We make teaching equipment for schools, colleges and field centres, and sell it through dealers who also do the repairs.
They want a small tethered underwater observation vehicle (ROV) with a bench stand, for pool lessons and shallow surveys.

1. 500 a year. Works cost up to EUR 1,500 with the stand; tooling up to EUR 150,000 in all.
2. Rated to 50 m in fresh and sea water, IP68. Each one is pressure-tested at 0.75 MPa before dispatch.
3. It drives ahead and astern, turns, rises and dives. Left alone it floats level, and it rises slowly if power fails.
4. At least 35 N of forward push, to drag its tether.
5. One hour on a 14.8 V battery, both lamps lit and full forward drive for a third of the time. Our charger gives 16.8 V, 3 A. Charging and switching are done from outside.
6. Live 1080p picture, tilting at least 40 degrees up and down, and at least 2,500 lm of light.
7. It takes our 50 m neutral tether: 4.5 mm thick, one twisted pair, four-pin plug for an M10 x 1 bulkhead socket, and a strain loop.
8. It bears 150 N when lifted and 150 N on the strain loop. The battery stays put in a 50 g knock lengthwise.
9. The vehicle fits our carrying case, 420 x 330 x 240 mm inside. Vehicle and stand together weigh up to 10 kg.
10. On the stand there is at least 40 mm of hand room under the vehicle.
11. A dealer can change a propeller or a lamp window with hand tools, without opening the dry compartment.
12. A 3 mm sample line can be clamped at the bow and released by hand.
13. We have turning, milling, routing, sheet cutting, welding, printing and assembly. Regular suppliers do mouldings, castings, forgings, extrusions, springs, coatings and circuit boards.

# The design

**What 50 m, the case and the tether ask**

Fifty metres of water is 0.5 MPa; the test is 0.75 MPa. The other loads are 150 N up on the handle, 150 N aft on the tether loop, and 0.6 kg x 50 g = about 300 N from the battery. I take 30 N along each thruster. A stand of 3.5 kg leaves 6.5 kg for the vehicle, so it can displace only about 6.5 L.

**One dry hull, with the battery under the tray**

A separate battery tube would keep the cells away from the electronics, but it needs two more sealed ends and a cable between the hulls. One hull serves if the pack fits. The pack is 56 x 38 x 134 mm. Slung under a central tray, its lower corners reach 46.2 mm from the axis, and the tube's bore at the waist has a radius of 49.6 mm. A 100 mm tube with the same wall has an inside radius of 45.5 mm and fails, so the hull is 110 mm.

The tube is polycarbonate with a 4.5 mm wall. With 215 mm between the flange spigots and E = 2.3 GPa, the short-tube formula 2.6 E (t/D)^2.5 / (L/D - 0.45 (t/D)^0.5), with a mean diameter D of 104 mm, gives buckling at about 1.2 MPa. A 3.5 mm wall would give about 0.6 MPa and fail the pressure test. Aluminium of 3 mm would also serve, but weighs about 0.25 kg more, which costs 0.3 L of foam.

The tube is moulded over two tapered cores with a gate all round its waist, so no weld line crosses a seal. It is then annealed and its seats are bored to 102 mm. Two 3 mm O-rings on each flange are squeezed into 2.4 mm, or 20 percent. Water pressure pushes the flanges home. The four shoulder screws at each end keep them there in air and against inside pressure: at the relief valve's 0.05 MPa, about 100 N each.

**Four thrusters, outside the plates**

Two thrusters push fore and aft and also turn the vehicle; two push up and down. A single vertical thruster amidships would need a duct 74 mm across through a 110 mm hull. Six would add sideways drive that nobody asks for, and two more motors and controllers. The thrusters sit 106.5 mm either side of the centreline, which makes the vehicle 290 mm wide.

The motors run flooded. A sealed motor needs a shaft seal that drags and wears. Here the stator is coated in epoxy, and the 4 mm shaft runs in two water-lubricated sleeves.

- **Need:** 35 N is 17.5 N from each of the pair.
- **Motor:** 0.15 N m at 5,000 rpm is 79 W. At half efficiency, 39 W goes into a jet of 25 cm2, and (4 x 1000 x 0.0025 x 39²)^(1/3) gives about 25 N.
- **Drive:** direct, so there is no reducer. At 400 rpm/V, 0.15 N m takes 6.3 A; each controller is rated at 20 A.
- **Bearing:** 30 N on the 49 mm2 thrust face is 0.6 MPa.
- **Structure:** 7.5 N on each of four arms gives about 12 MPa in the polycarbonate.
- **Finger guards:** an open duct leaves 18 mm between pod and wall, room enough for a finger to reach the blades. Two rings moulded onto the motor's arms at the inlet, and two onto the duct's struts at the outlet, leave less than 6 mm. A child's fingertip 8 mm thick sinks about 1.5 mm into that, or a little more if pressed; the blades run at least 10 mm behind the rings' outer edges. If each pair of rings costs a quarter of the power that the jet takes, 26 of the 39 W are left for the jet, and the same formula gives about 19 N. Reach and push are both to be tested.

**Floating level without power**

A block of closed-cell PVC foam lies above the hull, with steel ballast low on the skids. The foam bears 2.5 MPa, five times the rated pressure. The estimate is 5.65 L displaced and 5.55 kg, which leaves about 0.1 kg of lift.

Sea water adds 5.65 x 0.025 = 0.14 kg of lift. A 62 g trim plate weighs 54 g in water, so two or three more are needed. The trim screws have room for two; a third goes on the rear saddle, on screws of its own.

**A frame cut from sheet**

The cost aim settles this. A moulded frame needs large tools for 500 sets a year. Two 8 mm HDPE side plates, routed and drilled, need none and weigh almost nothing in water. They form the skids, carry thrusters, lamps, ballast and float, and end in ears that guard the rear connectors. Moulds go where shape earns them, as in the hull, dome, ducts, stator bases, noses and propellers. These need draft and even walls.

The hull's metal rings and cap, and the lamps' round metal parts, are turned from 6061 and anodised. Flat brackets are laser cut. Ballast is investment cast, for its rounded block and screw recess.

**Lifting and towing**

Foam can't take a screw's clamping load, so the float's screws tighten on aluminium sleeves. The handle pulls on a steel strip under the foam. At the four 16 mm washers, 150 N gives 150 / (4 x 148 mm2) = 0.25 MPa.

The tether loop pulls on a thimble on an 8 mm aluminium bar between the plates. Bending is 150 x 115 / 4 = 4,300 N mm, or about 88 MPa at the hole for the thimble's pin. The bar lies 2 mm above the line of thrust, so towing barely pitches the vehicle.

**Camera, lamps and sample line**

The camera tilts behind a 3.5 mm polycarbonate dome, turned directly by a small servo. About 0.04 kg at 10 mm needs 0.004 N m; the servo gives 0.1. The range is 45 degrees each way, set in software.

Two lamps with 1,500 lm LEDs stand outboard of the dome, so that their light doesn't start beside the lens. The bow clamp has a vee, a jaw and a thumb screw.

**Power and cables**

One hour takes 1.8 Ah for the lamps, about 0.8 Ah for the electronics and 2 x 6.3 / 3 = 4.2 Ah for forward drive. That is 6.8 of the pack's 9 Ah; the rest is for rising and diving. Padded stops hold the pack: 300 N on about 1,730 mm2 of foam is 0.17 MPa.

The controllers are taped under the aluminium tray, which leads their heat to the rear flange, because polycarbonate conducts poorly. Camera, boards, battery, sockets, valves and sensors are bought; the power board is our own.

Six potted cables run under the hull and loop forward into the rear cap. Inside, all leads from the cap pass one window and plug in above the tray.

**Assembly and repair**

1. Thrusters and lamps are built with their cables and screwed to the side plates from outside.
2. Saddles and cross plate join the plates, and the ballast is screwed on.
3. The rear cap is fixed in the frame and takes its cables. The rack of electronics is screwed to it.
4. The tube slides on from the front, the dome end follows, and the hull is vacuum-tested.
5. Straps, tow bar and float go on, and the vehicle is trimmed and pressure-tested at 0.75 MPa.

For a propeller, three bracket screws release the thruster on its cable. Four arm screws then let the motor out through the inlet, with the guard on its arms, and two more free the propeller. A lamp's window comes out when its bezel is unscrewed. For work inside the hull, the float comes off and the tube slides forward.

**Check against the brief**

1. Volume and cost: not costed; works cost and tooling are to be added up before release. Routed plates, flooded motors and bought electronics serve the aim.
2. Depth: by calculation a round tube has 1.6 times the test pressure. Its out-of-roundness and creep, the dome, the cap and the lamp glasses are still to be worked out. Seals and IP68 are to be tested.
3. Motions: met. Level floating and slow rise rest on an estimated 0.1 kg of lift, to be trimmed and tested.
4. Push: about 38 N estimated with the finger guards. Near 12 V the motor stays under 400 x 12 = 4,800 rpm, which gives under 35 N: missed there, so it needs a winding of more rpm/V. To be tested with all guards on.
5. One hour: 6.8 of 9 Ah by calculation; to be tested. Outside charging and switching: met, at the rear cap.
6. Tilt: met, 45 degrees against 40. Light: missed by estimate. Of the LEDs' 3,000 lm, the black glare ring passes the cone within 59 degrees, or 3,000 x sin² 59° = 2,200 lm; brighter LEDs are needed. The picture is 1080p as rated, but needs a matching modem at the tether's surface end, which is not part of this design; the buyer is to be asked who supplies it.
7. Tether: met, by a four-pin M10 x 1 socket and a 5 mm groove for the 4.5 mm loop.
8. Bar (88 of about 240 MPa) and battery pad (0.17 of 0.35 MPa): met by calculation. The foam under the handle, and the tray in the knock, are to be tested; the tray is estimated to bend just above 300 N, which is too close, so it needs thicker sheet or a rib first.
9. Size: met, 375 x 290 x 211 mm over ears, ducts and handle, in a case of 420 x 330 x 240. Mass: the budget is 8.5 kg with the stand, but the piece-by-piece estimate is about 9 kg. That is still within 10 kg.
10. Hand room: met, 46 mm against 40.
11. Propeller and lamp window: met, by nine screws and a bezel, with the hull shut.
12. Sample line: met; the vee grips from about 2.6 mm.

I accept three weak spots. The vertical thrusters stand slightly ahead of the centre of mass, so a dive pitches the nose down, by an estimated 10 degrees. There is no sideways drive. A complete motor or lamp can't be replaced with the hull shut, because its cable is nutted inside the cap.

design.py (build123d, millimetres) builds the pieces and their assembly, and ends with product, the parts list, where each made piece names the folder of its shop programs. Its other words: bodies: what moves as one, the first standing still; joins: how the copies of a body hold; joints: a tree, each at 0 in the pose drawn; after: joints that move first; holds_by: the pair that keeps a setting, or hand, or load; stops: copies that meet at the end of a range; cables: drawn only; order: each copy with the way it comes from, and how far; show: about six seconds of the product at work; comes_out: pulls right out; yearly: how many are made in a year; spec: the ratings, loads, sizes and flows of such a product; drives: what moves each axis; balances: it walks, flies, swims or balances. Part 1 of 3:

FILE: design.py
"""Mini educational ROV with four thrusters, on its bench stand. x to port, y aft, z up."""
import math

from build123d import *


# ---- Stand. Its heights count from the bench; all other heights count from the hull's axis.
FOOT_D, FOOT_H, FOOT_STUD = 27, 16, 20
STAND_W, STAND_L, STAND_T, STAND_Y = 152, 252, 10, 156
POST_D, POST_H, POST_PITCH, POST_THREAD = 19, 44, 226, 12
POST_PAD, POST_LIP, POST_GROOVE = 2, 3.5, (8.5, 16)  # a rubber pad whose groove leads a skid in and holds it

# ---- Frame. y counts from the dome ring's front face.
PLATE_IN, PLATE_T, PLATE_TOP, PLATE_BOTTOM = 57.5, 8, 15, -94
PLATE_OUT, PLATE_MID = PLATE_IN + PLATE_T, PLATE_IN + PLATE_T / 2
AXIS = FOOT_H + STAND_T + POST_H + POST_PAD - PLATE_BOTTOM
PLATE_FRONT, SKID_FRONT, SKID_REAR, SKID_TOP, PLATE_CHAMFER = 4, 28, 280, -54, 0.8
RIDGE = [(100, PLATE_TOP), (113, 38), (146, 38), (157, 27), (228, 27), (238, PLATE_TOP)]  # the plate rises amidships, for the thrusters' upper screws
NOTCH_END, NOTCH_TOP, ARM_BOTTOM, ARM_END = 87, -34, -14, 36
SLOT_Y, SLOT_Z, SLOT_H = (108, 204), -51, 8
LEAD_HOLE, LEAD_HOLE_AT, KEYHOLE_D = (17.5, 20), (107.5, -22.5), 19.5  # each cable way passes a potted penetrator
SADDLE_Y, SADDLE_T, SADDLE_Z, SADDLE_SCREW_Z, DADO = (100, 228), 10, (-88, -38), -73, 2
LANES, LANE_Z, LANE_KEYHOLE = (28, 37, 46), -61.5, (42.5, -57)  # where the heave, surge and lamp cables run under the hull
CLIP_Y, CLIP_W, CLIP_T, CLIP_REACH = 138, 8, 1, 7.5  # a P-clip inside each plate takes the pull off the lamp's cable
BRACKET_T, BRACKET_EDGE, HEAD_HOLE = 2, 4.5, 6  # thrusters and lamps come off from outside, on brackets; their own screws' heads locate them in the plate
BRACKET_INSERT, INSERT_FLANGE, BRACKET_HOLE = 5, (7.5, 0.7), 4.9  # a bracket tightens on the inserts' ends, and their flanges lie inside the plate
STRAP_Y, STRAP_W, STRAP_T, STRAP_LUG = (66, 261), 10, 6, 6
BARREL_D, BARREL_HOLE, BARREL_Z, EDGE_HOLE = 8, 7.9, 0, 21  # pressed-in barrel nuts take the screws of the float and the straps
CAP_LUG, CAP_LUG_SCREWS, LOCK_WINDOW = (12, 10, 28), 18, (10, 22)  # the lugs that fix the hull, and a driver's way to its rear locks
CROSS_Y, CROSS_W, CROSS_TOP, CROSS_SCREWS = 62, 20, -57, 10
BALLAST, BALLAST_Y, BALLAST_Z, BALLAST_RECESS, BALLAST_HEX, BALLAST_BACK_R = (48, 36, 16), (53, 155), -72, 6, 10, 1.5
TRIM, TRIM_Z, TRIM_SCREWS, TRIM_COUNT = (80, 20, 5), -78, 50, 3  # ahead of the front saddle, for 0.09 kg of lift in fresh water
TOW_D, TOW_AT, TOW_THREAD, TOW_EAR, TOW_PIN = 8, (323, 2), 9.5, 8, (2, 20)  # on the line of thrust, above and behind all cables
THIMBLE_D, THIMBLE_H, THIMBLE_BACK, THIMBLE_GROOVE = 30, 8, 7.5, (2.5, 11.5)  # radius of the groove and of its root, for a tether of 4.5
TOW_PIN_WALL, TOW_PIN_SLIT = 0.4, 0.2  # a spring pin to ISO 8752: it stands upright, and its own spring holds it in the bar

# ---- Clamp for a sample line, under the bow
TONGUE_X, TONGUE_W, TONGUE_T, TONGUE_TIP, TONGUE_SCREW_X = 31, 16, 2, 35, (45.5, 53.5)
LEDGE_X, LEDGE_W = 41, 10  # the cross plate's ledge under the tongue
HOLDER, HOLDER_STEP, JAW, THUMB_Z = (12, 9, 33), 7, (7, 33, 5), -68
LINE_Z, LINE_GROOVE, JAW_TRAVEL = -75, 3, 3  # a vee for lines of 2.6 to 4

# ---- Float and handle
FLOAT_W, FLOAT_Y, FLOAT_TOP, FLOAT_CORNER, FLOAT_EDGE = 190, (4, 312), 73, 22, 17
SCALLOP_X, SCALLOP_Y, SCALLOP_R, SCALLOP_BLEND = 75, 143, 52, 20
SKIRT_X, COVE_TOP, COVE_R, COVE_BLEND, ARCH_R = 68, 52, 44, 4, 58.5
RELIEF_Y, RELIEF_TOP, RELIEF_RUN, RELIEF_R = (86, 245), 39, 16, 10
LUG_NOTCH, STRAP_POCKET_TOP = (14, 9.5), 62.5  # the pockets for the straps
FLOAT_SCREW_Y, FLOAT_BORE_D, FLOAT_BORE_DEPTH = (31, 279), 18, 12
FLOAT_SLEEVE = (5, 8, FLOAT_TOP - FLOAT_BORE_DEPTH - PLATE_TOP)  # the screws tighten on these tubes and not on the foam
HANDLE_Y, HANDLE_SPAN, HANDLE_D, HANDLE_H, HANDLE_BEND, HANDLE_THREAD = 158, 104, 10, 30.5, 14, 10
SPACER_D, SPACER_H, SPACER_SPIGOT, COLLAR_D, COLLAR_T = 18, 7, 9, 19, 1.5
STRIP_W, STRIP_T, STRIP_TOP = 18, 2, 61.5

# ---- Hull
RING_D, RING_T, RING_PCD, RING_SCREWS = 114, 6.5, 106, 8
DOME_R, DOME_WALL, DOME_RIM_D, DOME_RIM_T = 43.5, 3.5, 97, 4
TUBE_D, TUBE_L, TUBE_WALL, SEAT_D, SEAT_L, TUBE_DRAFT = 110, 265, 4.5, 102, 27, 0.5
TUBE_RIBS, TUBE_RIB_W = (51, 88.5), 3  # from each end: low ribs of the full diameter, under the saddles and the front strap
FLANGE_T, FLANGE_L, FLANGE_BORE, LOCK_Z = 5, 30, 86, 11
LOCK_SHOULDER, LOCK_HOLE, MOUTH_D, MOUTH_L = (4, 5), 4.3, 103.2, 9.5  # the O-rings pass the locks' holes unsqueezed
PRY_NOTCH = (14, 5.5, 1.5)  # above and below in each flange's shoulder, for a blade
GROOVE_Z, GROOVE_W, GROOVE_D = (16.5, 22.5), 4, 97.2  # for O-rings 97 x 3
FACE_GROOVE, FACE_GROOVE_DEPTH = (88.6, 94), 1.55  # for an O-ring 89 x 2
TUBE_Y = RING_T + FLANGE_T
CAP_Y, CAP_T, CAP_PILOT = TUBE_Y + TUBE_L + FLANGE_T, 7.5, 1.5  # the cap and its ports
PORT_R, PORT_STEP, PORT_D, PORT_SEAL = 33.5, 36, 10, (14, 1.15)  # M10 x 1, O-ring 10 x 1.5
INNER_PORT = 12.5  # only two low units stand ahead of the thimble
PORT_AF, PORT_HEAD, PORT_H, PORT_SHANK, POTTING = 16, 7, 14, 16, (8, 12)
MOTOR_CABLE, LAMP_CABLE = (5, 1.9), (4, 1.4)  # polyurethane jacket and core, of three cores of 18 and of 22 AWG
CABLE_HOLE, BARED = 5.5, 2  # a jacket ends so far above the floor of its potting cup

# ---- Tray and electronics
SHEET_T, TRAY_W, TRAY_Y = 2, 95, (43.5, CAP_Y - FLANGE_L - 2)
DISC_D, ROD_PCD, ROD_AF, ROD_THREAD, TAB_X = 98, 92, 5.5, 9, (35, 45)
WINDOW_Y, LOOM_Y, GROMMET = 194, 99, (0.8, 1.5)  # the grommets' wall and lip
BRIDGE_W, TRAY_NUT, TRAY_SLOT = 9, 3, 7  # a screw draws each disc onto the tray's end, against a nut in a tee slot
WINDOWS = {"Lead": ((15, 24), [(0, WINDOW_Y)]), "Motor": ((26, 24), [(26.3, WINDOW_Y), (-26.3, WINDOW_Y)]), "Loom": ((15, 13), [(36.5, LOOM_Y)])}
BATTERY, BATTERY_Y, BATTERY_PAD, BAND_Y, BAND = (56, 38, 134), 55, 2, (66, 128), (12, 1.2)
STOP_PAD, STOP_SQUEEZE, STOP_WALL, STOP_TOP, STOP_NOTCH = 5, 0.8, 4.4, -6, (14, -17.5)  # a padded stop at each end of the battery; its leads pass the notch
STOP_CHEEK, STOP_CHEEK_Z, STOP_DRAFT = (30.5, 33.5), -27, 0.6
STOP_BOSS, STOP_PILOT, STOP_X, STOP_INWARD = (6.6, 8), 2.4, 35, (13, 31.5)  # its screws, from the battery's end
BOARD_Z, BOARD_T = 7, 1.6
POWER_BOARD, POWER_Y, POWER_HOLES = (84, 60), 138, [(x, y) for x in (-37, 37) for y in (-25, 7)]
MODULE, MODULE_HOLES, MODULE_X, MODULE_Y = 38, 30.5, 22, (66, 228)
ESC, ESC_X, ESC_Y = (14, 28, 6), (18.5, 34), 222
BATTERY_PLUG, MOTOR_PLUG = (15.6, 26, 8.2), (10.2, 22, 5.2)  # XT60 and XT30
PHASE_PLUG, PHASE_PITCH, PHASE_X, PHASE_Z, PHASE_Y = (14, 6), 4.2, (12, 28), 18.5, (-16.5, 6)  # the thrusters' sockets in the rear disc, and their ends from its front face
DISC_WINDOW_Z, DISC_WINDOW_R = 26, 40.5  # all leads from the cap pass a window above them
PHASE_SLOT, PHASE_SLOT_AT = (28, 8), (22.5, -8)  # the controllers' leads pass below the tray; the rest of the disc is solid, for it takes the battery's knocks
BATTERY_PINS, MOTOR_PINS = (14, 7.2, 2.7), (17.5, 5, 1.9)  # y on the board, pitch and hole
SMALL_PLUGS = {"port lamp": (27, 4, 3), "starboard lamp": (-27, 4, 3), "switch": (27, -5, 2), "charge": (-27, -5, 2),  # JST XH: x, y, ways
               "controller": (16, -25, 6), "network": (-25, -25, 4)}  # each of these two leads fits its own socket only

# ---- Camera
TILT_Y, TILT_POSE, TILT_RANGE = 12, 22, 45
CAMERA, CAMERA_HOLES, CAMERA_Y, LENS_D, LENS_TIP = 38, 34, (3, 11), 14, -19
CRADLE_IN, CRADLE_OUT, CRADLE_BACK = 19.5, 22.5, 16
CHEEK_IN, CHEEK_OUT, MOUNT_SCREWS, PIVOT = 24.5, 28.5, (32, 28), (3, 10)
FINGER_ANGLE, FINGER_W, FINGER_T, FINGER_L, FINGER_PLAY = 60, 8, 3, 13.5, 0.25  # four fingers carry the rack's front in the flange
SERVO, SERVO_SHAFT_Y, SERVO_EARS, SERVO_LEAD = (16.8, 23.5, 8), 4, 27.5, (28, 21)
SPLINE_D, SPLINE_TEETH, HORN_HUB, HORN_ARM = 4, 25, (7, 3.2), (4, 12, 1.5)

# ---- Thrusters. Local z runs with the jet from the duct's inlet; the pad faces -x.
HEAVE_Y, HEAVE_Z, SURGE_Y = SCALLOP_Y, -18, 228
DUCT_R, DUCT_L, DUCT_BAND, OUTLET_R, THROAT_R, STRUT_Z = 37, 46, 12, 35.5, 32.8, 41
POD_R, TAIL_R, TAIL_Z, TAIL_TIP, NOSE_Z, NOSE_TIP, POD_WALL = 15, 14.1, 32, 70, -8, -32, 2
ARM_Z, ARM_END_R, ARM_END_W, ARM_SEAT, ARM_BOSS_R = 7, 34.5, 4.4, 11.5, 38.2
PAD_X, PAD_HOLES, PAD_Z = 39, (14, 12), 20  # four screws through the bracket
EAR_Y, EAR_Z = 21, (-5, 50)  # the bracket's three screws lie beyond the duct's ends and beside the pod, where a straight driver reaches them
THRUSTER_X = PLATE_OUT + BRACKET_T + PAD_X
WEB_Z, NOSE_SCREW_R, LEAD_R = -0.5, 10.8, 9.5
SHAFT_D, SHAFT_Z, SLEEVE_D, SLEEVE_L, SLEEVE_FLANGE, TUBE_END = 4, (-15, 29), 5.5, 4, 0.75, 22
SLEEVE_FLANGE_D, THRUST_WASHER, VENT_D = 9.5, (4.3, 9, 0.8), 3.4  # water passes through the motor and out at the vents
STATOR_D, STATOR_BORE, STATOR_Z, CAN_D, CAN_Z, ROTOR_SCREW_R = 22, 9, (9, 21), 27, (8, 27), 8.5
PROP_R, PROP_PITCH, BLADES, BLADE_SWEEP, BLADE_Z, HUB_Z = 32, 55, 3, 84, 20, (6, 31)
INLET_GUARD, OUTLET_GUARD = ((21.4, 3), (28.25, 5.5)), ((20.1, STRUT_Z), (26.8, STRUT_Z))  # radius and z of the rings that keep fingers from the blades: no gap reaches 6
GUARD_RING = (5, 1.2, 0.8)  # a ring's length, and its width in the middle and at the edges

# ---- Lamps. Local z runs aft from the bezel's face.
LAMP_AT, LAMP_D, LAMP_L, LAMP_SEAT, LAMP_BORE = (85.5, 28, 1), 32, 56, 28, 19.6  # the bezel's thread is M28 x 1
BEZEL_L, BEZEL_OPENING, GLASS_D, GLASS_Z, LED_Z = 13, 24.4, 26.4, (1.5, 4), (10.4, 12)
CLAMP_Z, LAMP_COLLAR_Z, LAMP_STEP, PINCH_Z, SLIT_X, SLIT_W = (14, 33), 41, (15.4, 4), -21, -7, 1
CLAMP_TOP, CLAMP_SCREW_Z, CLAMP_SCREW_PITCH = 11, -11, 10
LAMP_EARS = [(67, -20), (89, 10)]  # y and z of the bracket's screws on the plate, under and behind the lamp
LAMP_POTTING, JACKET_SEAT, JACKET_PAST = (8, 12), 4.1, 4  # the cable's jacket closes the seat in the cup's floor, and ends so far past it
LAMP_LEAD_R, DRIVER_Z, REAR_THREAD = 6, 30, 26  # the cap's thread is M26 x 1

PITCH = {2: 0.4, 2.5: 0.45, 3: 0.5, 4: 0.7, 5: 0.8, 6: 1}
CLEAR = {2: 2.4, 2.5: 2.9, 3: 3.4, 4: 4.5, 5: 5.5, 6: 6.6}
UP, DOWN = (Align.CENTER, Align.CENTER, Align.MIN), (Align.CENTER, Align.CENTER, Align.MAX)
SIDES = (1, -1)


def facing(point, way, across=None):
    """The place at a point whose z points that way."""
    return Location(Plane(point, across or ((0, 1, 0) if abs(way[0]) > 0.99 else (1, 0, 0) if not way[0] else (way[1], -way[0], 0)), way))


def polar(r, angle):
    return r * math.cos(math.radians(angle)), r * math.sin(math.radians(angle))


def outline(points, plane=Plane.XZ):
    """A closed sketch through points; a third number is the radius of the arc that leads to that point."""
    with BuildSketch(plane) as sketch:
        with BuildLine():
            for a, b in zip(points, [*points[1:], points[0]]):
                RadiusArc(a[:2], b[:2], b[2]) if len(b) > 2 else Line(a[:2], b[:2])
        make_face()
    return sketch.sketch


def drill(d, depth):
    Cylinder(d / 2, depth, align=DOWN, mode=Mode.SUBTRACT)


def tap(d, depth):
    drill(d, depth)
    drill(d - PITCH[d], depth + 2 * PITCH[d])


def countersunk(d, depth):
    """A clearance hole for an ISO 10642 screw."""
    drill(CLEAR[d], depth)
    Cone(0, 1.12 * d, 1.12 * d, align=DOWN, mode=Mode.SUBTRACT)


# ======== Stand

POSTS = [(a * PLATE_MID, b * POST_PITCH / 2) for a in SIDES for b in SIDES]
POST_OUTSIDE = [(POST_D / 2 - 0.3, 0), (POST_D / 2, 0.3), (POST_D / 2, POST_H - 0.5), (POST_D / 2 - 0.5, POST_H)]


def make_stand_plate():
    with BuildPart() as part:
        with BuildSketch():
            RectangleRounded(STAND_W, STAND_L, 1)
            with Locations(*POSTS):
                Circle(4, mode=Mode.SUBTRACT)
        extrude(amount=STAND_T)
    return part.part


def make_post():
    with BuildPart() as part:
        revolve(outline([(0, 0), *POST_OUTSIDE, (0, POST_H)]), Axis.Z)
        with Locations(facing((0, 0, 0), (0, 0, -1))):
            tap(6, POST_THREAD)
    return part.part


def make_post_pad():
    top, (floor, mouth) = POST_PAD + POST_LIP, POST_GROOVE
    with BuildPart() as part:
        Cone(POST_D / 2 - 0.5, POST_D / 2 - 0.7, top, align=UP)
        extrude(outline([(-floor / 2, POST_PAD), (floor / 2, POST_PAD), (mouth / 2, top), (-mouth / 2, top)]), POST_D, both=True, mode=Mode.SUBTRACT)
    return part.part


def make_foot():
    r = FOOT_D / 2
    with BuildPart() as part:
        revolve(outline([(0, -FOOT_H), (r - 3, -FOOT_H), (r - 1.5, -4, -8), (r - 3.5, 0), (0, 0)]), Axis.Z)
        Cylinder(3, FOOT_STUD, align=UP)
    return part.part


# ======== Frame

CROSS_SCREW_Y = (CROSS_Y - CROSS_SCREWS / 2, CROSS_Y + CROSS_SCREWS / 2)
CLAMP_Y = LAMP_AT[1] + sum(CLAMP_Z) / 2
PAD_SCREWS = [(a * PAD_HOLES[0] / 2, PAD_Z + b * PAD_HOLES[1] / 2) for a in SIDES for b in SIDES]
CLAMP_SCREWS = [(CLAMP_Y + s * CLAMP_SCREW_PITCH / 2, LAMP_AT[2] + CLAMP_SCREW_Z) for s in SIDES]
HEAD_HOLES = [*CLAMP_SCREWS, *[(HEAVE_Y + a, HEAVE_Z + b) for a, b in PAD_SCREWS], *[(SURGE_Y + b, a) for a, b in PAD_SCREWS]]
EARS = [(EAR_Y, EAR_Z[0]), (-EAR_Y, EAR_Z[0]), (-EAR_Y, EAR_Z[1])]
BRACKET_SCREWS = [*LAMP_EARS, *[(HEAVE_Y + a, HEAVE_Z + b) for a, b in EARS], *[(SURGE_Y + b, a) for a, b in EARS]]
CLIP_AT, CLIP_R = (CLIP_Y, LANE_Z - CLIP_REACH), LAMP_CABLE[0] / 2 + CLIP_T
OUTER_SCREWS = [(y, CROSS_TOP - PLATE_T / 2) for y in CROSS_SCREW_Y]
CAP_LUG_AT = (PLATE_IN - CAP_LUG[0] / 2, CAP_Y + CAP_T + CAP_LUG[1] / 2)
LUG_SCREWS = [(CAP_LUG_AT[1], s * CAP_LUG_SCREWS / 2) for s in SIDES]
PLATE_HOLES = [*[(y, SADDLE_SCREW_Z) for y in SADDLE_Y], *[(y, BALLAST_Z) for y in BALLAST_Y], *LUG_SCREWS, TOW_AT]
EDGE_SCREW_Y = (*FLOAT_SCREW_Y, *STRAP_Y)
PLAIN_HOLES = {CLEAR[4]: PLATE_HOLES, BRACKET_HOLE: BRACKET_SCREWS, HEAD_HOLE: HEAD_HOLES, BARREL_HOLE: [(y, BARREL_Z) for y in EDGE_SCREW_Y]}


def side_plate_outline():
    """The outline and its openings, in y and z. The ear at the stern carries the tow bar and guards the ports"""
    rear = TOW_AT[0] + TOW_EAR
    corners = [(PLATE_FRONT, PLATE_TOP, 2), (PLATE_FRONT, ARM_BOTTOM, 3), (ARM_END, ARM_BOTTOM, 10), (NOTCH_END, NOTCH_TOP, 9),
               (NOTCH_END, SKID_TOP, 9), (SKID_FRONT, SKID_TOP, 3), (SKID_FRONT, PLATE_BOTTOM, 3), (SKID_REAR, PLATE_BOTTOM, 3),
               (SKID_REAR, -36, 10), (rear, TOW_AT[1] - TOW_EAR, 8), (rear, PLATE_TOP, 8), *[(y, z, 6) for y, z in RIDGE[::-1]]]
    with BuildSketch() as sketch:
        Polygon(*[c[:2] for c in corners], align=None)
        for y, z, r in corners:
            fillet(sketch.vertices().sort_by_distance((y, z))[0], r)
        with Locations((sum(SLOT_Y) / 2, SLOT_Z)):
            RectangleRounded(SLOT_Y[1] - SLOT_Y[0], SLOT_H, 2.5, mode=Mode.SUBTRACT)
        with Locations((SLOT_Y[1] - SLOT_H / 2, SLOT_Z)):
            Circle(KEYHOLE_D / 2, mode=Mode.SUBTRACT)
        with Locations(LEAD_HOLE_AT):
            RectangleRounded(*LEAD_HOLE, 6, mode=Mode.SUBTRACT)
        with Locations((CAP_Y - LOCK_Z, -PLATE_MID)):
            RectangleRounded(*LOCK_WINDOW, 4, mode=Mode.SUBTRACT)
    return sketch.sketch


def dado_outline():
    with BuildSketch() as sketch:
        with Locations(*[(y, SADDLE_Z[1] + 4) for y in SADDLE_Y]):
            RectangleRounded(SADDLE_T + 0.2, 70, 3, align=(Align.CENTER, Align.MAX))
    return sketch.sketch


def make_port_plate():
    """Its inner face is x = 0."""
    with BuildPart() as part:
        extrude(Plane.YZ * side_plate_outline(), PLATE_T, dir=(1, 0, 0))
        chamfer(part.faces().sort_by(Axis.X)[-1].edges(), PLATE_CHAMFER)
        extrude(Plane.YZ * dado_outline(), DADO, mode=Mode.SUBTRACT)
        with Locations(*[facing((PLATE_T, y, z), (1, 0, 0)) for y, z in OUTER_SCREWS]):
            countersunk(3, PLATE_T)
        for d, places in [*PLAIN_HOLES.items(), (3, [CLIP_AT])]:
            with Locations(*[facing((PLATE_T, y, z), (1, 0, 0)) for y, z in places]):
                drill(d, PLATE_T)
        with Locations(*[(PLATE_T / 2, y, PLATE_TOP) for y in EDGE_SCREW_Y]):
            drill(CLEAR[4], EDGE_HOLE)
    return part.part


def make_starboard_plate():
    with BuildPart() as part:
        add(mirror(make_port_plate(), Plane.YZ, mode=Mode.PRIVATE))
    return part.part


def bracket_outline(corners, screws):
    """An even edge round the corners, and holes for M3."""
    with BuildSketch() as sketch:
        Polygon(*corners, align=None)
        offset(amount=BRACKET_EDGE)
        with Locations(*screws):
            Circle(CLEAR[3] / 2, mode=Mode.SUBTRACT)
    return sketch.sketch


def make_thruster_bracket():
    """Drawn flat, its y along the jet; it is turned over for the other hand. A driver reaches the duct's inboard arm screw through it"""
    with BuildPart() as part:
        extrude(bracket_outline([EARS[0], PAD_SCREWS[1], PAD_SCREWS[0], EARS[2], EARS[1]], [*EARS, *PAD_SCREWS]), BRACKET_T)
        with Locations((0, ARM_Z, BRACKET_T)):
            drill(HEAD_HOLE, BRACKET_T)
    return part.part


def make_lamp_bracket():
    """Drawn flat, in the plate's y and z"""
    (lower, upper), front = LAMP_EARS, CLAMP_SCREWS[1]
    with BuildPart() as part:
        extrude(bracket_outline([front, lower, (upper[0], lower[1]), upper, (front[0], upper[1])], [*LAMP_EARS, *CLAMP_SCREWS]), BRACKET_T)
    return part.part


def make_bracket_insert():
    """Its knurl is left off"""
    with BuildPart() as part:
        Cylinder(BRACKET_INSERT / 2, PLATE_T, align=DOWN)
        chamfer(part.edges().group_by(Axis.Z)[0], 0.3)
        Cylinder(INSERT_FLANGE[0] / 2, INSERT_FLANGE[1], align=UP)
        with Locations((0, 0, INSERT_FLANGE[1])):
            drill(3, PLATE_T + INSERT_FLANGE[1])
    return part.part


def make_cable_clip():
    with BuildPart() as part:
        with BuildSketch(Plane.XZ):
            with Locations((CLIP_REACH, 0)):
                Rectangle(CLIP_REACH + CLIP_W / 2, 2 * CLIP_T, align=(Align.MAX, Align.MIN))
            with Locations((CLIP_REACH, CLIP_R)):
                Circle(CLIP_R)
                Circle(LAMP_CABLE[0] / 2, mode=Mode.SUBTRACT)
        extrude(amount=CLIP_W / 2, both=True)
        with Locations((0, 0, 2 * CLIP_T)):
            drill(CLEAR[3], 2 * CLIP_T)
    return part.part


SADDLE_END, SADDLE_THREAD = PLATE_IN + DADO, 15.5


def saddle_outline():
    with BuildSketch() as sketch:
        with Locations((0, sum(SADDLE_Z) / 2)):
            RectangleRounded(2 * SADDLE_END, SADDLE_Z[1] - SADDLE_Z[0], 1)
        Circle(TUBE_D / 2, mode=Mode.SUBTRACT)
        with Locations(*[(s * LANES[1], LANE_Z) for s in SIDES]):
            SlotCenterToCenter(LANES[2] - LANES[0] + 2, 8, mode=Mode.SUBTRACT)
        with Locations(*[(s * LANE_KEYHOLE[0], LANE_KEYHOLE[1]) for s in SIDES]):
            Circle(KEYHOLE_D / 2, mode=Mode.SUBTRACT)
    return sketch.sketch


def make_saddle():
    """Drawn flat: its y is the height."""
    with BuildPart() as part:
        extrude(saddle_outline(), SADDLE_T / 2, both=True)
        with Locations(*[facing((s * SADDLE_END, SADDLE_SCREW_Z, 0), (s, 0, 0)) for s in SIDES]):
            tap(4, SADDLE_THREAD)
        with Locations(*[(s * TRIM_SCREWS / 2, TRIM_Z, SADDLE_T / 2) for s in SIDES]):
            drill(CLEAR[4], SADDLE_T)
    return part.part


LUG_TOP = PLATE_TOP + STRAP_LUG


def strap_outline():
    with BuildSketch() as sketch:
        with Locations((0, 2)):
            Circle(TUBE_D / 2 + STRAP_T - 2)
        Rectangle(2 * PLATE_OUT + 1, 2 * LUG_TOP)
        fillet([v for v in sketch.vertices() if v.Y > 0 and abs(v.X) < PLATE_OUT], 2.1)
        Circle(TUBE_D / 2, mode=Mode.SUBTRACT)
        with Locations((0, PLATE_TOP)):
            Rectangle(2 * TUBE_D, TUBE_D, align=(Align.CENTER, Align.MAX), mode=Mode.SUBTRACT)
    return sketch.sketch


def make_strap():
    """Drawn flat. Its lugs seat on the side plates; it keeps the tube in the saddles."""
    with BuildPart() as part:
        extrude(strap_outline(), STRAP_W / 2, both=True)
        with Locations(*[facing((s * PLATE_MID, LUG_TOP, 0), (0, 1, 0)) for s in SIDES]):
            drill(CLEAR[4], STRAP_LUG)
    return part.part


def make_cap_lug():
    """One screw draws the end cap against it, and two hold it to a side plate: the hull can neither slide nor roll."""
    with BuildPart() as part:
        Box(*CAP_LUG)
        with Locations(facing((0, CAP_LUG[1] / 2, 0), (0, 1, 0))):
            drill(CLEAR[4], CAP_LUG[1])
        with Locations(*[facing((CAP_LUG[0] / 2, 0, z), (1, 0, 0)) for _, z in LUG_SCREWS]):
            drill(4, CAP_LUG[0])
    return part.part


CROSS_THREAD, CROSS_FRONT = 9, CROSS_Y - CROSS_W / 2
LEDGE_SCREWS = [(x, CROSS_FRONT - LEDGE_W / 2) for x in TONGUE_SCREW_X]


def cross_plate_outline():
    with BuildSketch() as sketch:
        with Locations((0, CROSS_Y)):
            Rectangle(2 * PLATE_IN, CROSS_W)
        with Locations((LEDGE_X, CROSS_FRONT)):
            Rectangle(PLATE_IN - LEDGE_X, LEDGE_W, align=(Align.MIN, Align.MAX))
        fillet(sketch.vertices().sort_by_distance((LEDGE_X, CROSS_FRONT))[0], 3.1)
    return sketch.sketch


def make_cross_plate():
    with BuildPart() as part:
        extrude(cross_plate_outline(), -PLATE_T)
        with Locations(*[facing((s * PLATE_IN, y, -PLATE_T / 2), (s, 0, 0)) for s in SIDES for y in CROSS_SCREW_Y]):
            tap(3, CROSS_THREAD)
        with Locations(*LEDGE_SCREWS):
            drill(3, PLATE_T)
    return part.part


def make_ballast():
    """200 g."""
    with BuildPart() as part:
        with BuildSketch():
            RectangleRounded(*BALLAST[:2], 7.5)
        extrude(amount=BALLAST[2])
        fillet(part.edges().group_by(Axis.Z)[-1], 6)
        fillet(part.edges().group_by(Axis.Z)[0], BALLAST_BACK_R)
        with BuildSketch(Plane.XY.offset(BALLAST[2])):
            RegularPolygon(BALLAST_HEX / 2, 6, major_radius=False, rotation=30)
        extrude(amount=-BALLAST_RECESS, mode=Mode.SUBTRACT)
        fillet([e for e in part.edges(Select.LAST) if e.center().Z < BALLAST[2] - 1], 0.6)
        with Locations((0, 0, BALLAST[2])):
            drill(CLEAR[4] + 0.3, BALLAST[2])
    return part.part


def make_trim_plate():
    """62 g. Plates are added, or moved to either face of either saddle, until the vehicle floats level and rises slowly; sea water takes two or three more."""
    with BuildPart() as part:
        with BuildSketch():
            RectangleRounded(*TRIM[:2], 3)
            with GridLocations(TRIM_SCREWS, 1, 2, 1):
                Circle(2.5, mode=Mode.SUBTRACT)
        extrude(amount=TRIM[2])
    return part.part


TOW_END = [(TOW_D / 2 - 0.4, PLATE_IN), (TOW_D / 2, PLATE_IN - 0.4)]


def make_tow_bar():
    with BuildPart() as part:
        revolve(outline([(0, PLATE_IN), *TOW_END, *[(r, -z) for r, z in TOW_END[::-1]], (0, -PLATE_IN)]), Axis.Z)
        with Locations(*[facing((0, 0, s * PLATE_IN), (0, 0, s)) for s in SIDES]):
            tap(4, TOW_THREAD)
        with Locations(facing((TOW_D / 2, 0, 0), (1, 0, 0))):
            drill(TOW_PIN[0], TOW_D)
    return part.part


def make_thimble():
    """The tether's strain loop is passed round the tow bar and slipped over the rim into its groove. A pin keeps it in the middle of the bar, with its flat aft."""
    with BuildPart() as part:
        Cylinder(THIMBLE_D / 2, THIMBLE_H, align=UP)
        with BuildSketch(Plane.XZ):
            with Locations((THIMBLE_GROOVE[1], THIMBLE_H / 2)):
                SlotOverall(20, 2 * THIMBLE_GROOVE[0], align=(Align.MIN, Align.CENTER))
        revolve(axis=Axis.Z, mode=Mode.SUBTRACT)
        split(bisect_by=Plane.XZ.offset(THIMBLE_BACK), keep=Keep.BOTTOM)
        with Locations((0, 0, THIMBLE_H)):
            drill(TOW_D + 0.1, THIMBLE_H)
        with Locations(facing((THIMBLE_D / 2, 0, THIMBLE_H / 2), (1, 0, 0))):
            drill(TOW_PIN[0] + 0.1, THIMBLE_D)
    return part.part


def make_thimble_pin():
    """Drawn as fitted; free, it is 2.3 to 2.4 across."""
    d, length = TOW_PIN
    with BuildPart() as part:
        with BuildSketch():
            Circle(d / 2)
            Circle(d / 2 - TOW_PIN_WALL, mode=Mode.SUBTRACT)
        extrude(amount=length)
        chamfer(part.edges().filter_by(GeomType.CIRCLE).group_by(SortBy.RADIUS)[-1], TOW_PIN_WALL / 2)
        Box(d, TOW_PIN_SLIT, length, align=(Align.MIN, Align.CENTER, Align.MIN), mode=Mode.SUBTRACT)
    return part.part


# ======== Clamp for a sample line. x counts from the clamp's middle, y is the vehicle's.

HOLDER_FACE, HOLDER_BACK, HOLDER_Y, HOLDER_THREAD = CROSS_FRONT - HOLDER[1], CROSS_FRONT + HOLDER_STEP, CROSS_FRONT - HOLDER[1] / 2, 7
GUIDE_Z, GUIDE_SCREW_Y = CROSS_TOP - HOLDER[2] - TONGUE_T, (HOLDER_Y, HOLDER_Y + HOLDER_STEP)
TONGUE_SCREWS = [(0, HOLDER_Y), *[(x - TONGUE_X, y) for x, y in LEDGE_SCREWS]]


def make_tongue():
    half, wing, edge = TONGUE_W / 2, PLATE_IN - TONGUE_X - 0.3, CROSS_FRONT - LEDGE_W
    with BuildPart() as part:
        with BuildSketch() as sketch:
            Polygon((-half, TONGUE_TIP), (half, TONGUE_TIP), (half, edge), (wing, edge), (wing, CROSS_FRONT), (-half, CROSS_FRONT), align=None)
            corners = sketch.vertices().group_by(Axis.Y)
            fillet(corners[0], half - 2.5)
            fillet([v for v in sketch.vertices() if v.Y > edge - 0.1], 1)
            with Locations(*TONGUE_SCREWS):
                Circle(CLEAR[3] / 2, mode=Mode.SUBTRACT)
        extrude(amount=TONGUE_T)
    return part.part


def holder_outline():
    """In y and z, from the top of the cross plate: the line's vee in front, and a step under that plate."""
    line = LINE_Z - CROSS_TOP
    return outline([(HOLDER_FACE, 0), (HOLDER_FACE, line + LINE_GROOVE), (HOLDER_FACE + LINE_GROOVE, line), (HOLDER_FACE, line - LINE_GROOVE), (HOLDER_FACE, -HOLDER[2]),
                    (HOLDER_BACK, -HOLDER[2]), (HOLDER_BACK, -PLATE_T - 0.3), (CROSS_FRONT, -PLATE_T - 0.3), (CROSS_FRONT, 0)], Plane.XY)


def make_holder():
    """The clamp's body."""
    with BuildPart() as part:
        extrude(Plane.YZ * holder_outline(), HOLDER[0] / 2, both=True)
        with Locations((0, HOLDER_Y, 0), *[facing((0, y, -HOLDER[2]), (0, 0, -1)) for y in GUIDE_SCREW_Y]):
            tap(3, HOLDER_THREAD)
        with Locations(facing((0, HOLDER_FACE, THUMB_Z - CROSS_TOP), (0, -1, 0))):
            drill(3, HOLDER_BACK - HOLDER_FACE)
    return part.part


def make_jaw():
    """Drawn flat, about the thumb screw. Its upper end is the heel, its lug lies over the vee, and its tail runs in the guide."""
    with BuildPart() as part:
        with BuildSketch() as sketch:
            with Locations((0, GUIDE_Z - THUMB_Z)):
                Rectangle(*JAW[:2], align=(Align.CENTER, Align.MIN))
            with Locations((0, LINE_Z - THUMB_Z)):
                Rectangle(10, 2 * LINE_GROOVE, align=(Align.MIN, Align.CENTER))
            fillet(sketch.vertices(), 0.6)
            Circle(CLEAR[3] / 2 + 0.15, mode=Mode.SUBTRACT)
        extrude(amount=JAW[2])
    return part.part


def make_jaw_guide():
    """Its slot keeps the jaw from turning with the screw, and ends its travel."""
    slot_front = HOLDER_FACE - JAW[2] - JAW_TRAVEL
    with BuildPart() as part:
        with BuildSketch():
            with Locations((0, HOLDER_BACK)):
                RectangleRounded(HOLDER[0] + 1, HOLDER_BACK - slot_front + 2.5, 3, align=(Align.CENTER, Align.MAX))
            with Locations((0, slot_front)):
                Rectangle(JAW[0] + 0.4, JAW[2] + JAW_TRAVEL + 0.4, align=(Align.CENTER, Align.MIN), mode=Mode.SUBTRACT)
            with Locations(*[(0, y) for y in GUIDE_SCREW_Y]):
                Circle(CLEAR[3] / 2, mode=Mode.SUBTRACT)
        extrude(amount=TONGUE_T)
    return part.part


THUMB_L = 16


def make_thumb_screw():
    with BuildPart() as part:
        revolve(outline([(0, -THUMB_L), (1.5, -THUMB_L), (1.5, 0), (3.5, 0), (3.5, 4), (1.8, 9), (0, 9)]), Axis.Z)
    return part.part


# ======== Float and handle

HANDLE_LEGS = [(0, HANDLE_Y + s * HANDLE_SPAN / 2) for s in SIDES]
FLOAT_SCREWS = [(s * PLATE_MID, y) for s in SIDES for y in FLOAT_SCREW_Y]


def float_plan():
    with BuildSketch() as sketch:
        with Locations((0, sum(FLOAT_Y) / 2)):
            RectangleRounded(FLOAT_W, FLOAT_Y[1] - FLOAT_Y[0], FLOAT_CORNER)
        with Locations(*[(s * (SCALLOP_X + SCALLOP_R), SCALLOP_Y) for s in SIDES]):
            Circle(SCALLOP_R, mode=Mode.SUBTRACT)
        fillet([v for v in sketch.vertices() if abs(v.Y - SCALLOP_Y) < SCALLOP_R], SCALLOP_BLEND)
    return sketch.sketch


def float_pockets():
    """Top and outline of the pockets for the straps, their lugs and the backing strip."""
    with BuildSketch() as straps:
        with Locations(*[(0, y) for y in STRAP_Y]):
            RectangleRounded(2 * PLATE_MID, LUG_NOTCH[0], 5.5)
    with BuildSketch() as lugs:
        with Locations(*[(0, y) for y in STRAP_Y]):
            Rectangle(FLOAT_W - 30, LUG_NOTCH[0])
    with BuildSketch() as strip:
        with Locations((0, HANDLE_Y)):
            SlotCenterToCenter(HANDLE_SPAN, STRIP_W + 2, rotation=90)
    return [(STRAP_POCKET_TOP, straps.sketch), (PLATE_TOP + LUG_NOTCH[1], lugs.sketch), (STRIP_TOP, strip.sketch)]


def float_underside():
    """All under the skirts, in y and z: they are relieved amidships."""
    end = sum(FLOAT_Y)
    with BuildSketch() as sketch:
        Polygon((0, PLATE_TOP), (0, 0), (end, 0), (end, PLATE_TOP), (RELIEF_Y[1], PLATE_TOP), (RELIEF_Y[1] - RELIEF_RUN, RELIEF_TOP),
                (RELIEF_Y[0] + RELIEF_RUN, RELIEF_TOP), (RELIEF_Y[0], PLATE_TOP), align=None)
        fillet(sketch.vertices().filter_by_position(Axis.X, RELIEF_Y[0] - 1, RELIEF_Y[1] + 1), RELIEF_R)
    return sketch.sketch


def make_float():
    """Rigid closed-cell PVC foam of 0.15 g/cm3, which bears 2.5 MPa: five times the pressure at the rated 50 m."""
    under, reach = PLATE_TOP - 6, FLOAT_W / 2 + 2
    with BuildPart() as part:
        extrude(Plane.XY.offset(under) * float_plan(), FLOAT_TOP - under)
        fillet(part.edges().group_by(Axis.Z)[-1], FLOAT_EDGE)
        coves = [outline([(s * SKIRT_X, under), (s * reach, COVE_TOP, s * COVE_R), (s * reach, under)]) for s in SIDES]
        extrude([c.face() for c in coves], 2 * FLOAT_Y[1], both=True, mode=Mode.SUBTRACT)
        fillet([e for e in part.edges(Select.LAST) if e.center().Z > under + 0.5], COVE_BLEND)
        extrude(Plane.YZ * float_underside(), reach, both=True, mode=Mode.SUBTRACT)
        with BuildSketch(Plane.XZ):
            Circle(ARCH_R)
        extrude(amount=-FLOAT_Y[1], mode=Mode.SUBTRACT)
        for top, pocket in float_pockets():
            extrude(pocket, top, mode=Mode.SUBTRACT)
        with Locations(*[(x, y, FLOAT_TOP) for x, y in HANDLE_LEGS]):
            drill(SPACER_SPIGOT + 0.3, FLOAT_TOP)
        with Locations(*[(x, y, FLOAT_TOP) for x, y in FLOAT_SCREWS]):
            drill(FLOAT_BORE_D, FLOAT_BORE_DEPTH)
            drill(FLOAT_SLEEVE[1] + 0.2, FLOAT_TOP)
    return part.part


def make_float_sleeve():
    return make_ring(*FLOAT_SLEEVE)


def make_handle():
    with BuildPart() as part:
        with BuildLine(Plane.YZ):
            FilletPolyline((-HANDLE_SPAN / 2, 0), (-HANDLE_SPAN / 2, HANDLE_H), (HANDLE_SPAN / 2, HANDLE_H), (HANDLE_SPAN / 2, 0), radius=HANDLE_BEND)
        with BuildSketch():
            with Locations((0, -HANDLE_SPAN / 2)):
                Circle(HANDLE_D / 2)
        sweep()
        with Locations(*[facing((0, s * HANDLE_SPAN / 2, 0), (0, 0, -1)) for s in SIDES]):
            tap(5, HANDLE_THREAD)
    return part.part


SPACER_OUTSIDE = [(SPACER_SPIGOT / 2 - 0.4, STRIP_TOP - FLOAT_TOP), (SPACER_SPIGOT / 2, STRIP_TOP - FLOAT_TOP + 0.4), (SPACER_SPIGOT / 2, 0), (SPACER_D / 2, 0), (SPACER_D / 2, SPACER_H)]


def make_handle_spacer():
    """Its spigot reaches the backing strip, so that the screw doesn't crush the foam."""
    with BuildPart() as part:
        revolve(outline([(CLEAR[5] / 2, SPACER_OUTSIDE[0][1]), *SPACER_OUTSIDE, (CLEAR[5] / 2, SPACER_H)]), Axis.Z)
    return part.part


def make_handle_collar():
    return make_ring(CLEAR[5], COLLAR_D, COLLAR_T)


def make_backing_strip():
    with BuildPart() as part:
        with BuildSketch():
            SlotCenterToCenter(HANDLE_SPAN, STRIP_W, rotation=90)
            with GridLocations(1, HANDLE_SPAN, 1, 2):
                Circle(CLEAR[5] / 2, mode=Mode.SUBTRACT)
        extrude(amount=STRIP_T)
    return part.part


# ======== Hull. Local z runs along the hull.

RING_HOLES = [polar(RING_PCD / 2, (k + 0.5) * 360 / RING_SCREWS) for k in range(RING_SCREWS)]
CORNERS = (45, 135, 225, 315)
ROD_HOLES = [polar(ROD_PCD / 2, a) for a in CORNERS]
# The cap's y points down. The switch and the tether's socket stand far apart and above the tow bar, so that fingers get round them. All cables leave below the tow bar.
UNIT_PORTS = {"Depth sensor": (0, -INNER_PORT), "Tether socket": polar(PORT_R, -PORT_STEP), "Charging socket": polar(PORT_R, -2 * PORT_STEP),
              "Power switch": polar(PORT_R, PORT_STEP - 180), "Vent": polar(PORT_R, 2 * PORT_STEP - 180), "Relief valve": (0, INNER_PORT)}
CABLE_PORTS = {(name, s): (s * x, y) for name, (x, y) in (("heave", polar(PORT_R, 2 * PORT_STEP)), ("surge", polar(PORT_R, PORT_STEP)), ("lamp", polar(PORT_R, 0))) for s in SIDES}
PORTS = {**CABLE_PORTS, **UNIT_PORTS}
CAP_THREADS = [(s * CAP_LUG_AT[0], 0) for s in SIDES]
RING_R, SPIGOT_R, BORE_R, RING_RECESS_R = RING_D / 2, SEAT_D / 2 - 0.08, FLANGE_BORE / 2, DOME_RIM_D / 2 + 0.2
LOCK_THREAD, TRAY_THREAD, RING_COUNTERBORE = 4.8, 7, (6, 3)

FLANGE_OUTSIDE = [(RING_R - 0.5, 0), (RING_R, 0.5), (RING_R, FLANGE_T - 0.3), (RING_R - 0.3, FLANGE_T), (SPIGOT_R, FLANGE_T),
                  (SPIGOT_R, FLANGE_L - 1.5), (SPIGOT_R - 0.6, FLANGE_L)]
FLANGE_INSIDE = [(BORE_R + 0.3, 0), (BORE_R, 0.3), (BORE_R, FLANGE_L - 0.5), (BORE_R + 0.5, FLANGE_L)]
RING_OUTSIDE = [(RING_R - 0.5, 0), (RING_R, 0.5), (RING_R, RING_T - 0.5), (RING_R - 0.5, RING_T)]

RING_INSIDE = [(DOME_R + 1.2, 0), (DOME_R + 0.7, 0.5), (DOME_R + 0.7, RING_T - DOME_RIM_T), (RING_RECESS_R, RING_T - DOME_RIM_T),
               (RING_RECESS_R, RING_T - 0.4), (RING_RECESS_R + 0.4, RING_T)]
CAP_OUTSIDE = [(BORE_R - 0.5, -CAP_PILOT), (BORE_R - 0.1, 0.4 - CAP_PILOT), (BORE_R - 0.1, 0), (RING_R - 0.5, 0), (RING_R, 0.5), (RING_R, CAP_T - 0.5), (RING_R - 0.5, CAP_T)]
SEAT_INSIDE = [(MOUTH_D / 2 + 0.4, 0), (MOUTH_D / 2, 1), (MOUTH_D / 2, MOUTH_L), (SEAT_D / 2, MOUTH_L + 1.7), (SEAT_D / 2, SEAT_L), (SEAT_D / 2 - 1, SEAT_L + 2)]
CORED_R, CORE_SLOPE = SEAT_D / 2 - 0.25, math.tan(math.radians(TUBE_DRAFT))
WAIST_R = CORED_R - TUBE_L / 2 * CORE_SLOPE


def tube_outside():
    """From one end to the waist: it follows the core's taper, so that the wall stays even."""
    wall = lambda z: (CORED_R + TUBE_WALL - z * CORE_SLOPE, z)
    ribs = [point for z in TUBE_RIBS for point in (wall(z - TUBE_RIB_W), (TUBE_D / 2, z - TUBE_RIB_W / 2), (TUBE_D / 2, z + TUBE_RIB_W / 2), wall(z + TUBE_RIB_W))]
    return [(TUBE_D / 2, 0), (TUBE_D / 2, (CORED_R + TUBE_WALL - TUBE_D / 2) / CORE_SLOPE), *ribs, wall(TUBE_L / 2)]


def make_tube(machined=True):
    """It is annealed before the seats for the seals are bored.
    It buckles at 1.2 MPa, against 0.5 at the rated depth and 0.75 in the proof test."""
    half = tube_outside()
    with BuildPart() as part:
        revolve(outline([(CORED_R, 0), *half, *[(r, TUBE_L - z) for r, z in half[-2::-1]], (CORED_R, TUBE_L), (WAIST_R, TUBE_L / 2)]), Axis.Z)
        if machined:
            for seat in (SEAT_INSIDE, [(r, TUBE_L - z) for r, z in SEAT_INSIDE]):
                revolve(outline([(0, seat[0][1]), *seat, (0, seat[-1][1])]), Axis.Z, mode=Mode.SUBTRACT)
            with Locations(*[facing((*polar(TUBE_D / 2, a), z), (*polar(1, a), 0)) for a in CORNERS for z in (LOCK_Z - FLANGE_T, TUBE_L - LOCK_Z + FLANGE_T)]):
                drill(LOCK_HOLE, 6)
    return part.part


def pry_notches():
    with BuildSketch() as sketch:
        with GridLocations(1, RING_D, 1, 2):
            RectangleRounded(PRY_NOTCH[0], 2 * PRY_NOTCH[1], 3.1)
    return sketch.sketch


def make_flange():
    with BuildPart() as part:
        revolve(outline([*FLANGE_OUTSIDE, *FLANGE_INSIDE[::-1]]), Axis.Z)
        for z in GROOVE_Z:
            revolve(outline([(GROOVE_D / 2, z), (RING_R, z), (RING_R, z + GROOVE_W), (GROOVE_D / 2, z + GROOVE_W)]), Axis.Z, mode=Mode.SUBTRACT)
        with BuildSketch():
            Circle(FACE_GROOVE[1] / 2)
            Circle(FACE_GROOVE[0] / 2, mode=Mode.SUBTRACT)
        extrude(amount=FACE_GROOVE_DEPTH, mode=Mode.SUBTRACT)
        extrude(Plane.XY.offset(FLANGE_T) * pry_notches(), -PRY_NOTCH[2], mode=Mode.SUBTRACT)
        with Locations(*[(x, y, FLANGE_T) for x, y in RING_HOLES]):
            drill(3, FLANGE_T)
        with Locations(*[(x, y, FLANGE_L) for x, y in ROD_HOLES]):
            tap(3, TRAY_THREAD)
        with Locations(*[facing((*polar(SPIGOT_R, a), LOCK_Z), (*polar(1, a), 0)) for a in CORNERS]):
            tap(3, LOCK_THREAD)
    return part.part


def make_lock_screw():
    """A shoulder screw: it tightens on the flange, and its shoulder stands in the tube's hole."""
    r, length = LOCK_SHOULDER[0] / 2, LOCK_SHOULDER[1]
    with BuildPart() as part:
        revolve(outline([(0, -4), (1.1, -4), (1.5, -3.6), (1.5, 0), (r, 0), (r, length), (3.5, length), (3.5, length + 2), (0, length + 2)]), Axis.Z)
        with BuildSketch(Plane.XY.offset(length + 2)):
            RegularPolygon(1, 6, major_radius=False)
        extrude(amount=-2, mode=Mode.SUBTRACT)
    return part.part


def make_dome_ring():
    with BuildPart() as part:
        revolve(outline([*RING_OUTSIDE, *RING_INSIDE[::-1]]), Axis.Z)
        with Locations(*[facing((x, y, 0), (0, 0, -1)) for x, y in RING_HOLES]):
            drill(CLEAR[3], RING_T)
            drill(*RING_COUNTERBORE)
    return part.part


def make_dome():
    inner, rim, seat = DOME_R - DOME_WALL, DOME_RIM_D / 2, RING_T - DOME_RIM_T
    with BuildPart() as part:
        revolve(outline([(0, -DOME_R), (DOME_R, 0, -DOME_R), (DOME_R + 0.1, seat), (rim - 0.1, seat), (rim, RING_T), (inner + 0.2, RING_T),
                         (inner, 0), (0, -inner, inner)]), Axis.Z)
    return part.part


def make_end_cap():
    with BuildPart() as part:
        revolve(outline([(0, -CAP_PILOT), *CAP_OUTSIDE, (0, CAP_T)]), Axis.Z)
        with Locations(*[(x, y, CAP_T) for x, y in RING_HOLES]):
            drill(CLEAR[3], CAP_T)
        with Locations(*[(x, y, CAP_T) for x, y in CAP_THREADS]):
            drill(4, CAP_T)
        with Locations(*[(x, y, CAP_T) for x, y in PORTS.values()]):
            drill(PORT_D + 0.2, CAP_T + CAP_PILOT)
            drill(*PORT_SEAL)
    return part.part


PORT_CORNER = PORT_AF / math.sqrt(3)
PORT_OUTSIDE = [(PORT_D / 2 - 0.8, -PORT_SHANK), (PORT_D / 2, 0.8 - PORT_SHANK), (PORT_D / 2, 0), (PORT_AF / 2, 0), (PORT_CORNER + 0.2, 0.8),
                (PORT_CORNER + 0.2, PORT_HEAD - 0.8), (PORT_AF / 2, PORT_HEAD), (6, PORT_HEAD), (6, PORT_H - 0.5), (5.5, PORT_H)]
PORT_THREAD = (-PORT_SHANK, -3)


def make_penetrator():
    with BuildPart() as part:
        revolve(outline([(0, -PORT_SHANK), *PORT_OUTSIDE, (0, PORT_H)]), Axis.Z)
        with BuildSketch():
            RegularPolygon(PORT_CORNER, 6)
        extrude(amount=PORT_SHANK, both=True, mode=Mode.INTERSECT)
        with Locations((0, 0, PORT_H)):
            drill(CABLE_HOLE, PORT_H + PORT_SHANK)
            drill(*POTTING)
    return part.part


def core_places(core):
    """Where a cable's three cores lie about its axis."""
    return [polar(0.65 * core, angle) for angle in (-30, 90, 210)]


def make_potting(cup, length, lead):
    """The resin in a cup and the hole under it. The cable's jacket ends in the resin, and each core is bared and filled with solder there: no water creeps along it."""
    with BuildPart() as part:
        Cylinder(cup[0] / 2 - 0.02, cup[1], align=DOWN)
        Cylinder(CABLE_HOLE / 2 - 0.02, length, align=DOWN)
        drill(lead[0], cup[1] - BARED)
        with Locations(*core_places(lead[1])):
            drill(lead[1], length)
    return part.part


def make_port_unit(d, height):
    """A bought bulkhead unit with an M10 x 1 shank: socket, switch, vent, valve or sensor."""
    with BuildPart() as part:
        with BuildSketch():
            RegularPolygon(PORT_CORNER, 6)
        extrude(amount=PORT_HEAD - 1)
        Cylinder(d / 2, height, align=UP)
        Cylinder(PORT_D / 2, PORT_SHANK, align=DOWN)
        chamfer(part.edges().group_by(Axis.Z)[-1] + part.edges().group_by(Axis.Z)[0], 0.8)
    return part.part


# ======== Tray and electronics. The tray's x and y are the vehicle's.

MODULES = {"controller": (MODULE_X, MODULE_Y[0]), "network": (-MODULE_X, MODULE_Y[0]), "modem": (MODULE_X, MODULE_Y[1]), "computer": (-MODULE_X, MODULE_Y[1])}
STANDOFFS = [*[(x + a * MODULE_HOLES / 2, y + b * MODULE_HOLES / 2) for x, y in MODULES.values() for a in SIDES for b in SIDES],
             *[(x, POWER_Y + y) for x, y in POWER_HOLES]]
ROD_L = TRAY_Y[1] - TRAY_Y[0]
BATTERY_ENDS = [(BATTERY_Y, -1), (BATTERY_Y + BATTERY[2], 1)]  # y, and the way out
STOP_HOLES = [(s * STOP_X, -inward) for s in SIDES for inward in STOP_INWARD]
STOP_SCREWS = [(x, end + way * y) for end, way in BATTERY_ENDS for x, y in STOP_HOLES]
STOP_FACE, BATTERY_BOTTOM = STOP_PAD - STOP_SQUEEZE, -SHEET_T / 2 - BATTERY_PAD - BATTERY[1]
PHASE_SOCKETS = [s * x for x in PHASE_X for s in SIDES]


def make_tray():
    with BuildPart() as part:
        with BuildSketch():
            with Locations((0, sum(TRAY_Y) / 2)):
                Rectangle(TRAY_W, ROD_L)
                with GridLocations(sum(TAB_X), 1, 2, 1):
                    RectangleRounded(TAB_X[1] - TAB_X[0] - 0.4, ROD_L + 2 * SHEET_T - 0.6, 0.5)
            for y, inward in zip(TRAY_Y, SIDES):
                with Locations((0, y)):
                    Rectangle(3.2, 2 * TRAY_SLOT, mode=Mode.SUBTRACT)
                with Locations((0, y + inward * (TRAY_NUT + 1.3))):
                    Rectangle(5.7, 2.6, mode=Mode.SUBTRACT)
            for size, places in WINDOWS.values():
                with Locations(*places):
                    RectangleRounded(*size, 3, mode=Mode.SUBTRACT)
            with Locations(*[(s * (BATTERY[0] + BAND[1]) / 2, y) for s in SIDES for y in BAND_Y]):
                SlotOverall(BAND[0] + 4, 3, rotation=90, mode=Mode.SUBTRACT)
            with Locations(*STANDOFFS):
                Circle(2.1, mode=Mode.SUBTRACT)
            with Locations(*STOP_SCREWS):
                Circle(CLEAR[3] / 2, mode=Mode.SUBTRACT)
        extrude(amount=SHEET_T)
    return part.part


def tray_window(kind):
    with BuildSketch() as sketch:
        RectangleRounded(*WINDOWS[kind][0], 3)
    return sketch.sketch


def disc_window():
    """The rear disc's y points down."""
    with BuildSketch() as sketch:
        Circle(DISC_WINDOW_R)
        split(bisect_by=Plane.XZ.offset(DISC_WINDOW_Z))
        fillet(sketch.vertices(), 3)
    return sketch.sketch


def phase_slot():
    with BuildSketch() as sketch:
        SlotOverall(*PHASE_SLOT)
    return sketch.sketch


def make_grommet(window):
    """Edge trim round a window of the tray or the rear disc."""
    wall, lip = GROMMET
    with BuildPart() as part:
        for grow, half, mode in ((lip, SHEET_T / 2 + wall, Mode.ADD), (lip, SHEET_T / 2, Mode.SUBTRACT), (0, SHEET_T / 2, Mode.ADD), (-wall, SHEET_T, Mode.SUBTRACT)):
            with BuildSketch():
                add(window)
                if grow:
                    offset(amount=grow)
            extrude(amount=half, both=True, mode=mode)
    return part.part


def disc_outline():
    with BuildSketch() as sketch:
        Circle(DISC_D / 2)
        with Locations((0, 0), *ROD_HOLES):
            Circle(1.6, mode=Mode.SUBTRACT)
        with GridLocations(sum(TAB_X), 1, 2, 1):
            Rectangle(TAB_X[1] - TAB_X[0], SHEET_T + 0.25, mode=Mode.SUBTRACT)
    return sketch.sketch


def make_rear_disc():
    with BuildPart() as part:
        extrude(disc_outline(), SHEET_T)
        with BuildSketch():
            add(disc_window())
            with Locations(*[(s * PHASE_SLOT_AT[0], -PHASE_SLOT_AT[1]) for s in SIDES]):
                add(phase_slot())
            with Locations(*[(x, -PHASE_Z) for x in PHASE_SOCKETS]):
                Rectangle(PHASE_PLUG[0] + 0.2, PHASE_PLUG[1] + 0.2)
        extrude(amount=SHEET_T, mode=Mode.SUBTRACT)
    return part.part


def make_front_disc():
    with BuildPart() as part:
        extrude(disc_outline(), SHEET_T)
        with BuildSketch():
            with GridLocations(1, 18 + BRIDGE_W, 1, 2):
                RectangleRounded(22, 18, 4)
            with GridLocations(*MOUNT_SCREWS, 2, 2):
                Circle(1.25)
            with Locations((SERVO_LEAD[0], -SERVO_LEAD[1])):
                Circle(3)
        extrude(amount=SHEET_T, mode=Mode.SUBTRACT)
    return part.part


def make_tie_rod():
    with BuildPart() as part:
        with BuildSketch():
            RegularPolygon(ROD_AF / 2, 6, major_radius=False)
        extrude(amount=ROD_L)
        with Locations(facing((0, 0, 0), (0, 0, -1)), (0, 0, ROD_L)):
            tap(3, ROD_THREAD)
    return part.part


def make_power_board():
    with BuildPart() as part:
        with BuildSketch():
            RectangleRounded(*POWER_BOARD, 2)
            with Locations(*POWER_HOLES):
                Circle(1.6, mode=Mode.SUBTRACT)
            for x, (y, pitch, d) in [(0, BATTERY_PINS), *[(s * x, MOTOR_PINS) for x in ESC_X for s in SIDES]]:
                with Locations(*[(x + s * pitch / 2, y) for s in SIDES]):
                    Circle(d / 2, mode=Mode.SUBTRACT)
        extrude(amount=BOARD_T)
    return part.part


def make_module(*parts):
    """A bought board with holes 30.5 apart; parts: x, y, length, width and height of its chips and plugs."""
    with BuildPart() as part:
        with BuildSketch():
            RectangleRounded(MODULE, MODULE, 3)
            with GridLocations(MODULE_HOLES, MODULE_HOLES, 2, 2):
                Circle(1.6, mode=Mode.SUBTRACT)
        extrude(amount=BOARD_T)
        for x, y, *size in parts:
            with Locations((x, y, BOARD_T)):
                Box(*size, align=UP)
    return part.part


def make_battery():
    """Twelve 18650 cells in a shrink sleeve, three wide, two high and two long."""
    with BuildPart() as part:
        with BuildSketch():
            RectangleRounded(*BATTERY[:2], 9)
        extrude(amount=BATTERY[2])
    return part.part


def make_battery_pad():
    with BuildPart() as part:
        with BuildSketch():
            RectangleRounded(BATTERY[0] - 4, BATTERY[2] - 12, 4)
        extrude(amount=BATTERY_PAD)
    return part.part


def stop_notch():
    """In x and z. The battery's leads pass it."""
    half, bottom = STOP_NOTCH[0] / 2, STOP_NOTCH[1]
    with BuildSketch() as sketch:
        Polygon((-half, bottom), (half, bottom), (half + 1, 0), (-half - 1, 0), align=None)
        fillet(sketch.vertices().group_by(Axis.Y)[0], 3)
    return sketch.sketch


def stop_outline():
    """What covers the battery's end, in x and z."""
    with BuildSketch() as sketch:
        with Locations((0, STOP_TOP)):
            Rectangle(BATTERY[0] - 1, STOP_TOP - BATTERY_BOTTOM, align=(Align.CENTER, Align.MAX))
        fillet(sketch.vertices().group_by(Axis.Y)[0], 9)
        add(stop_notch(), mode=Mode.SUBTRACT)
    return sketch.sketch
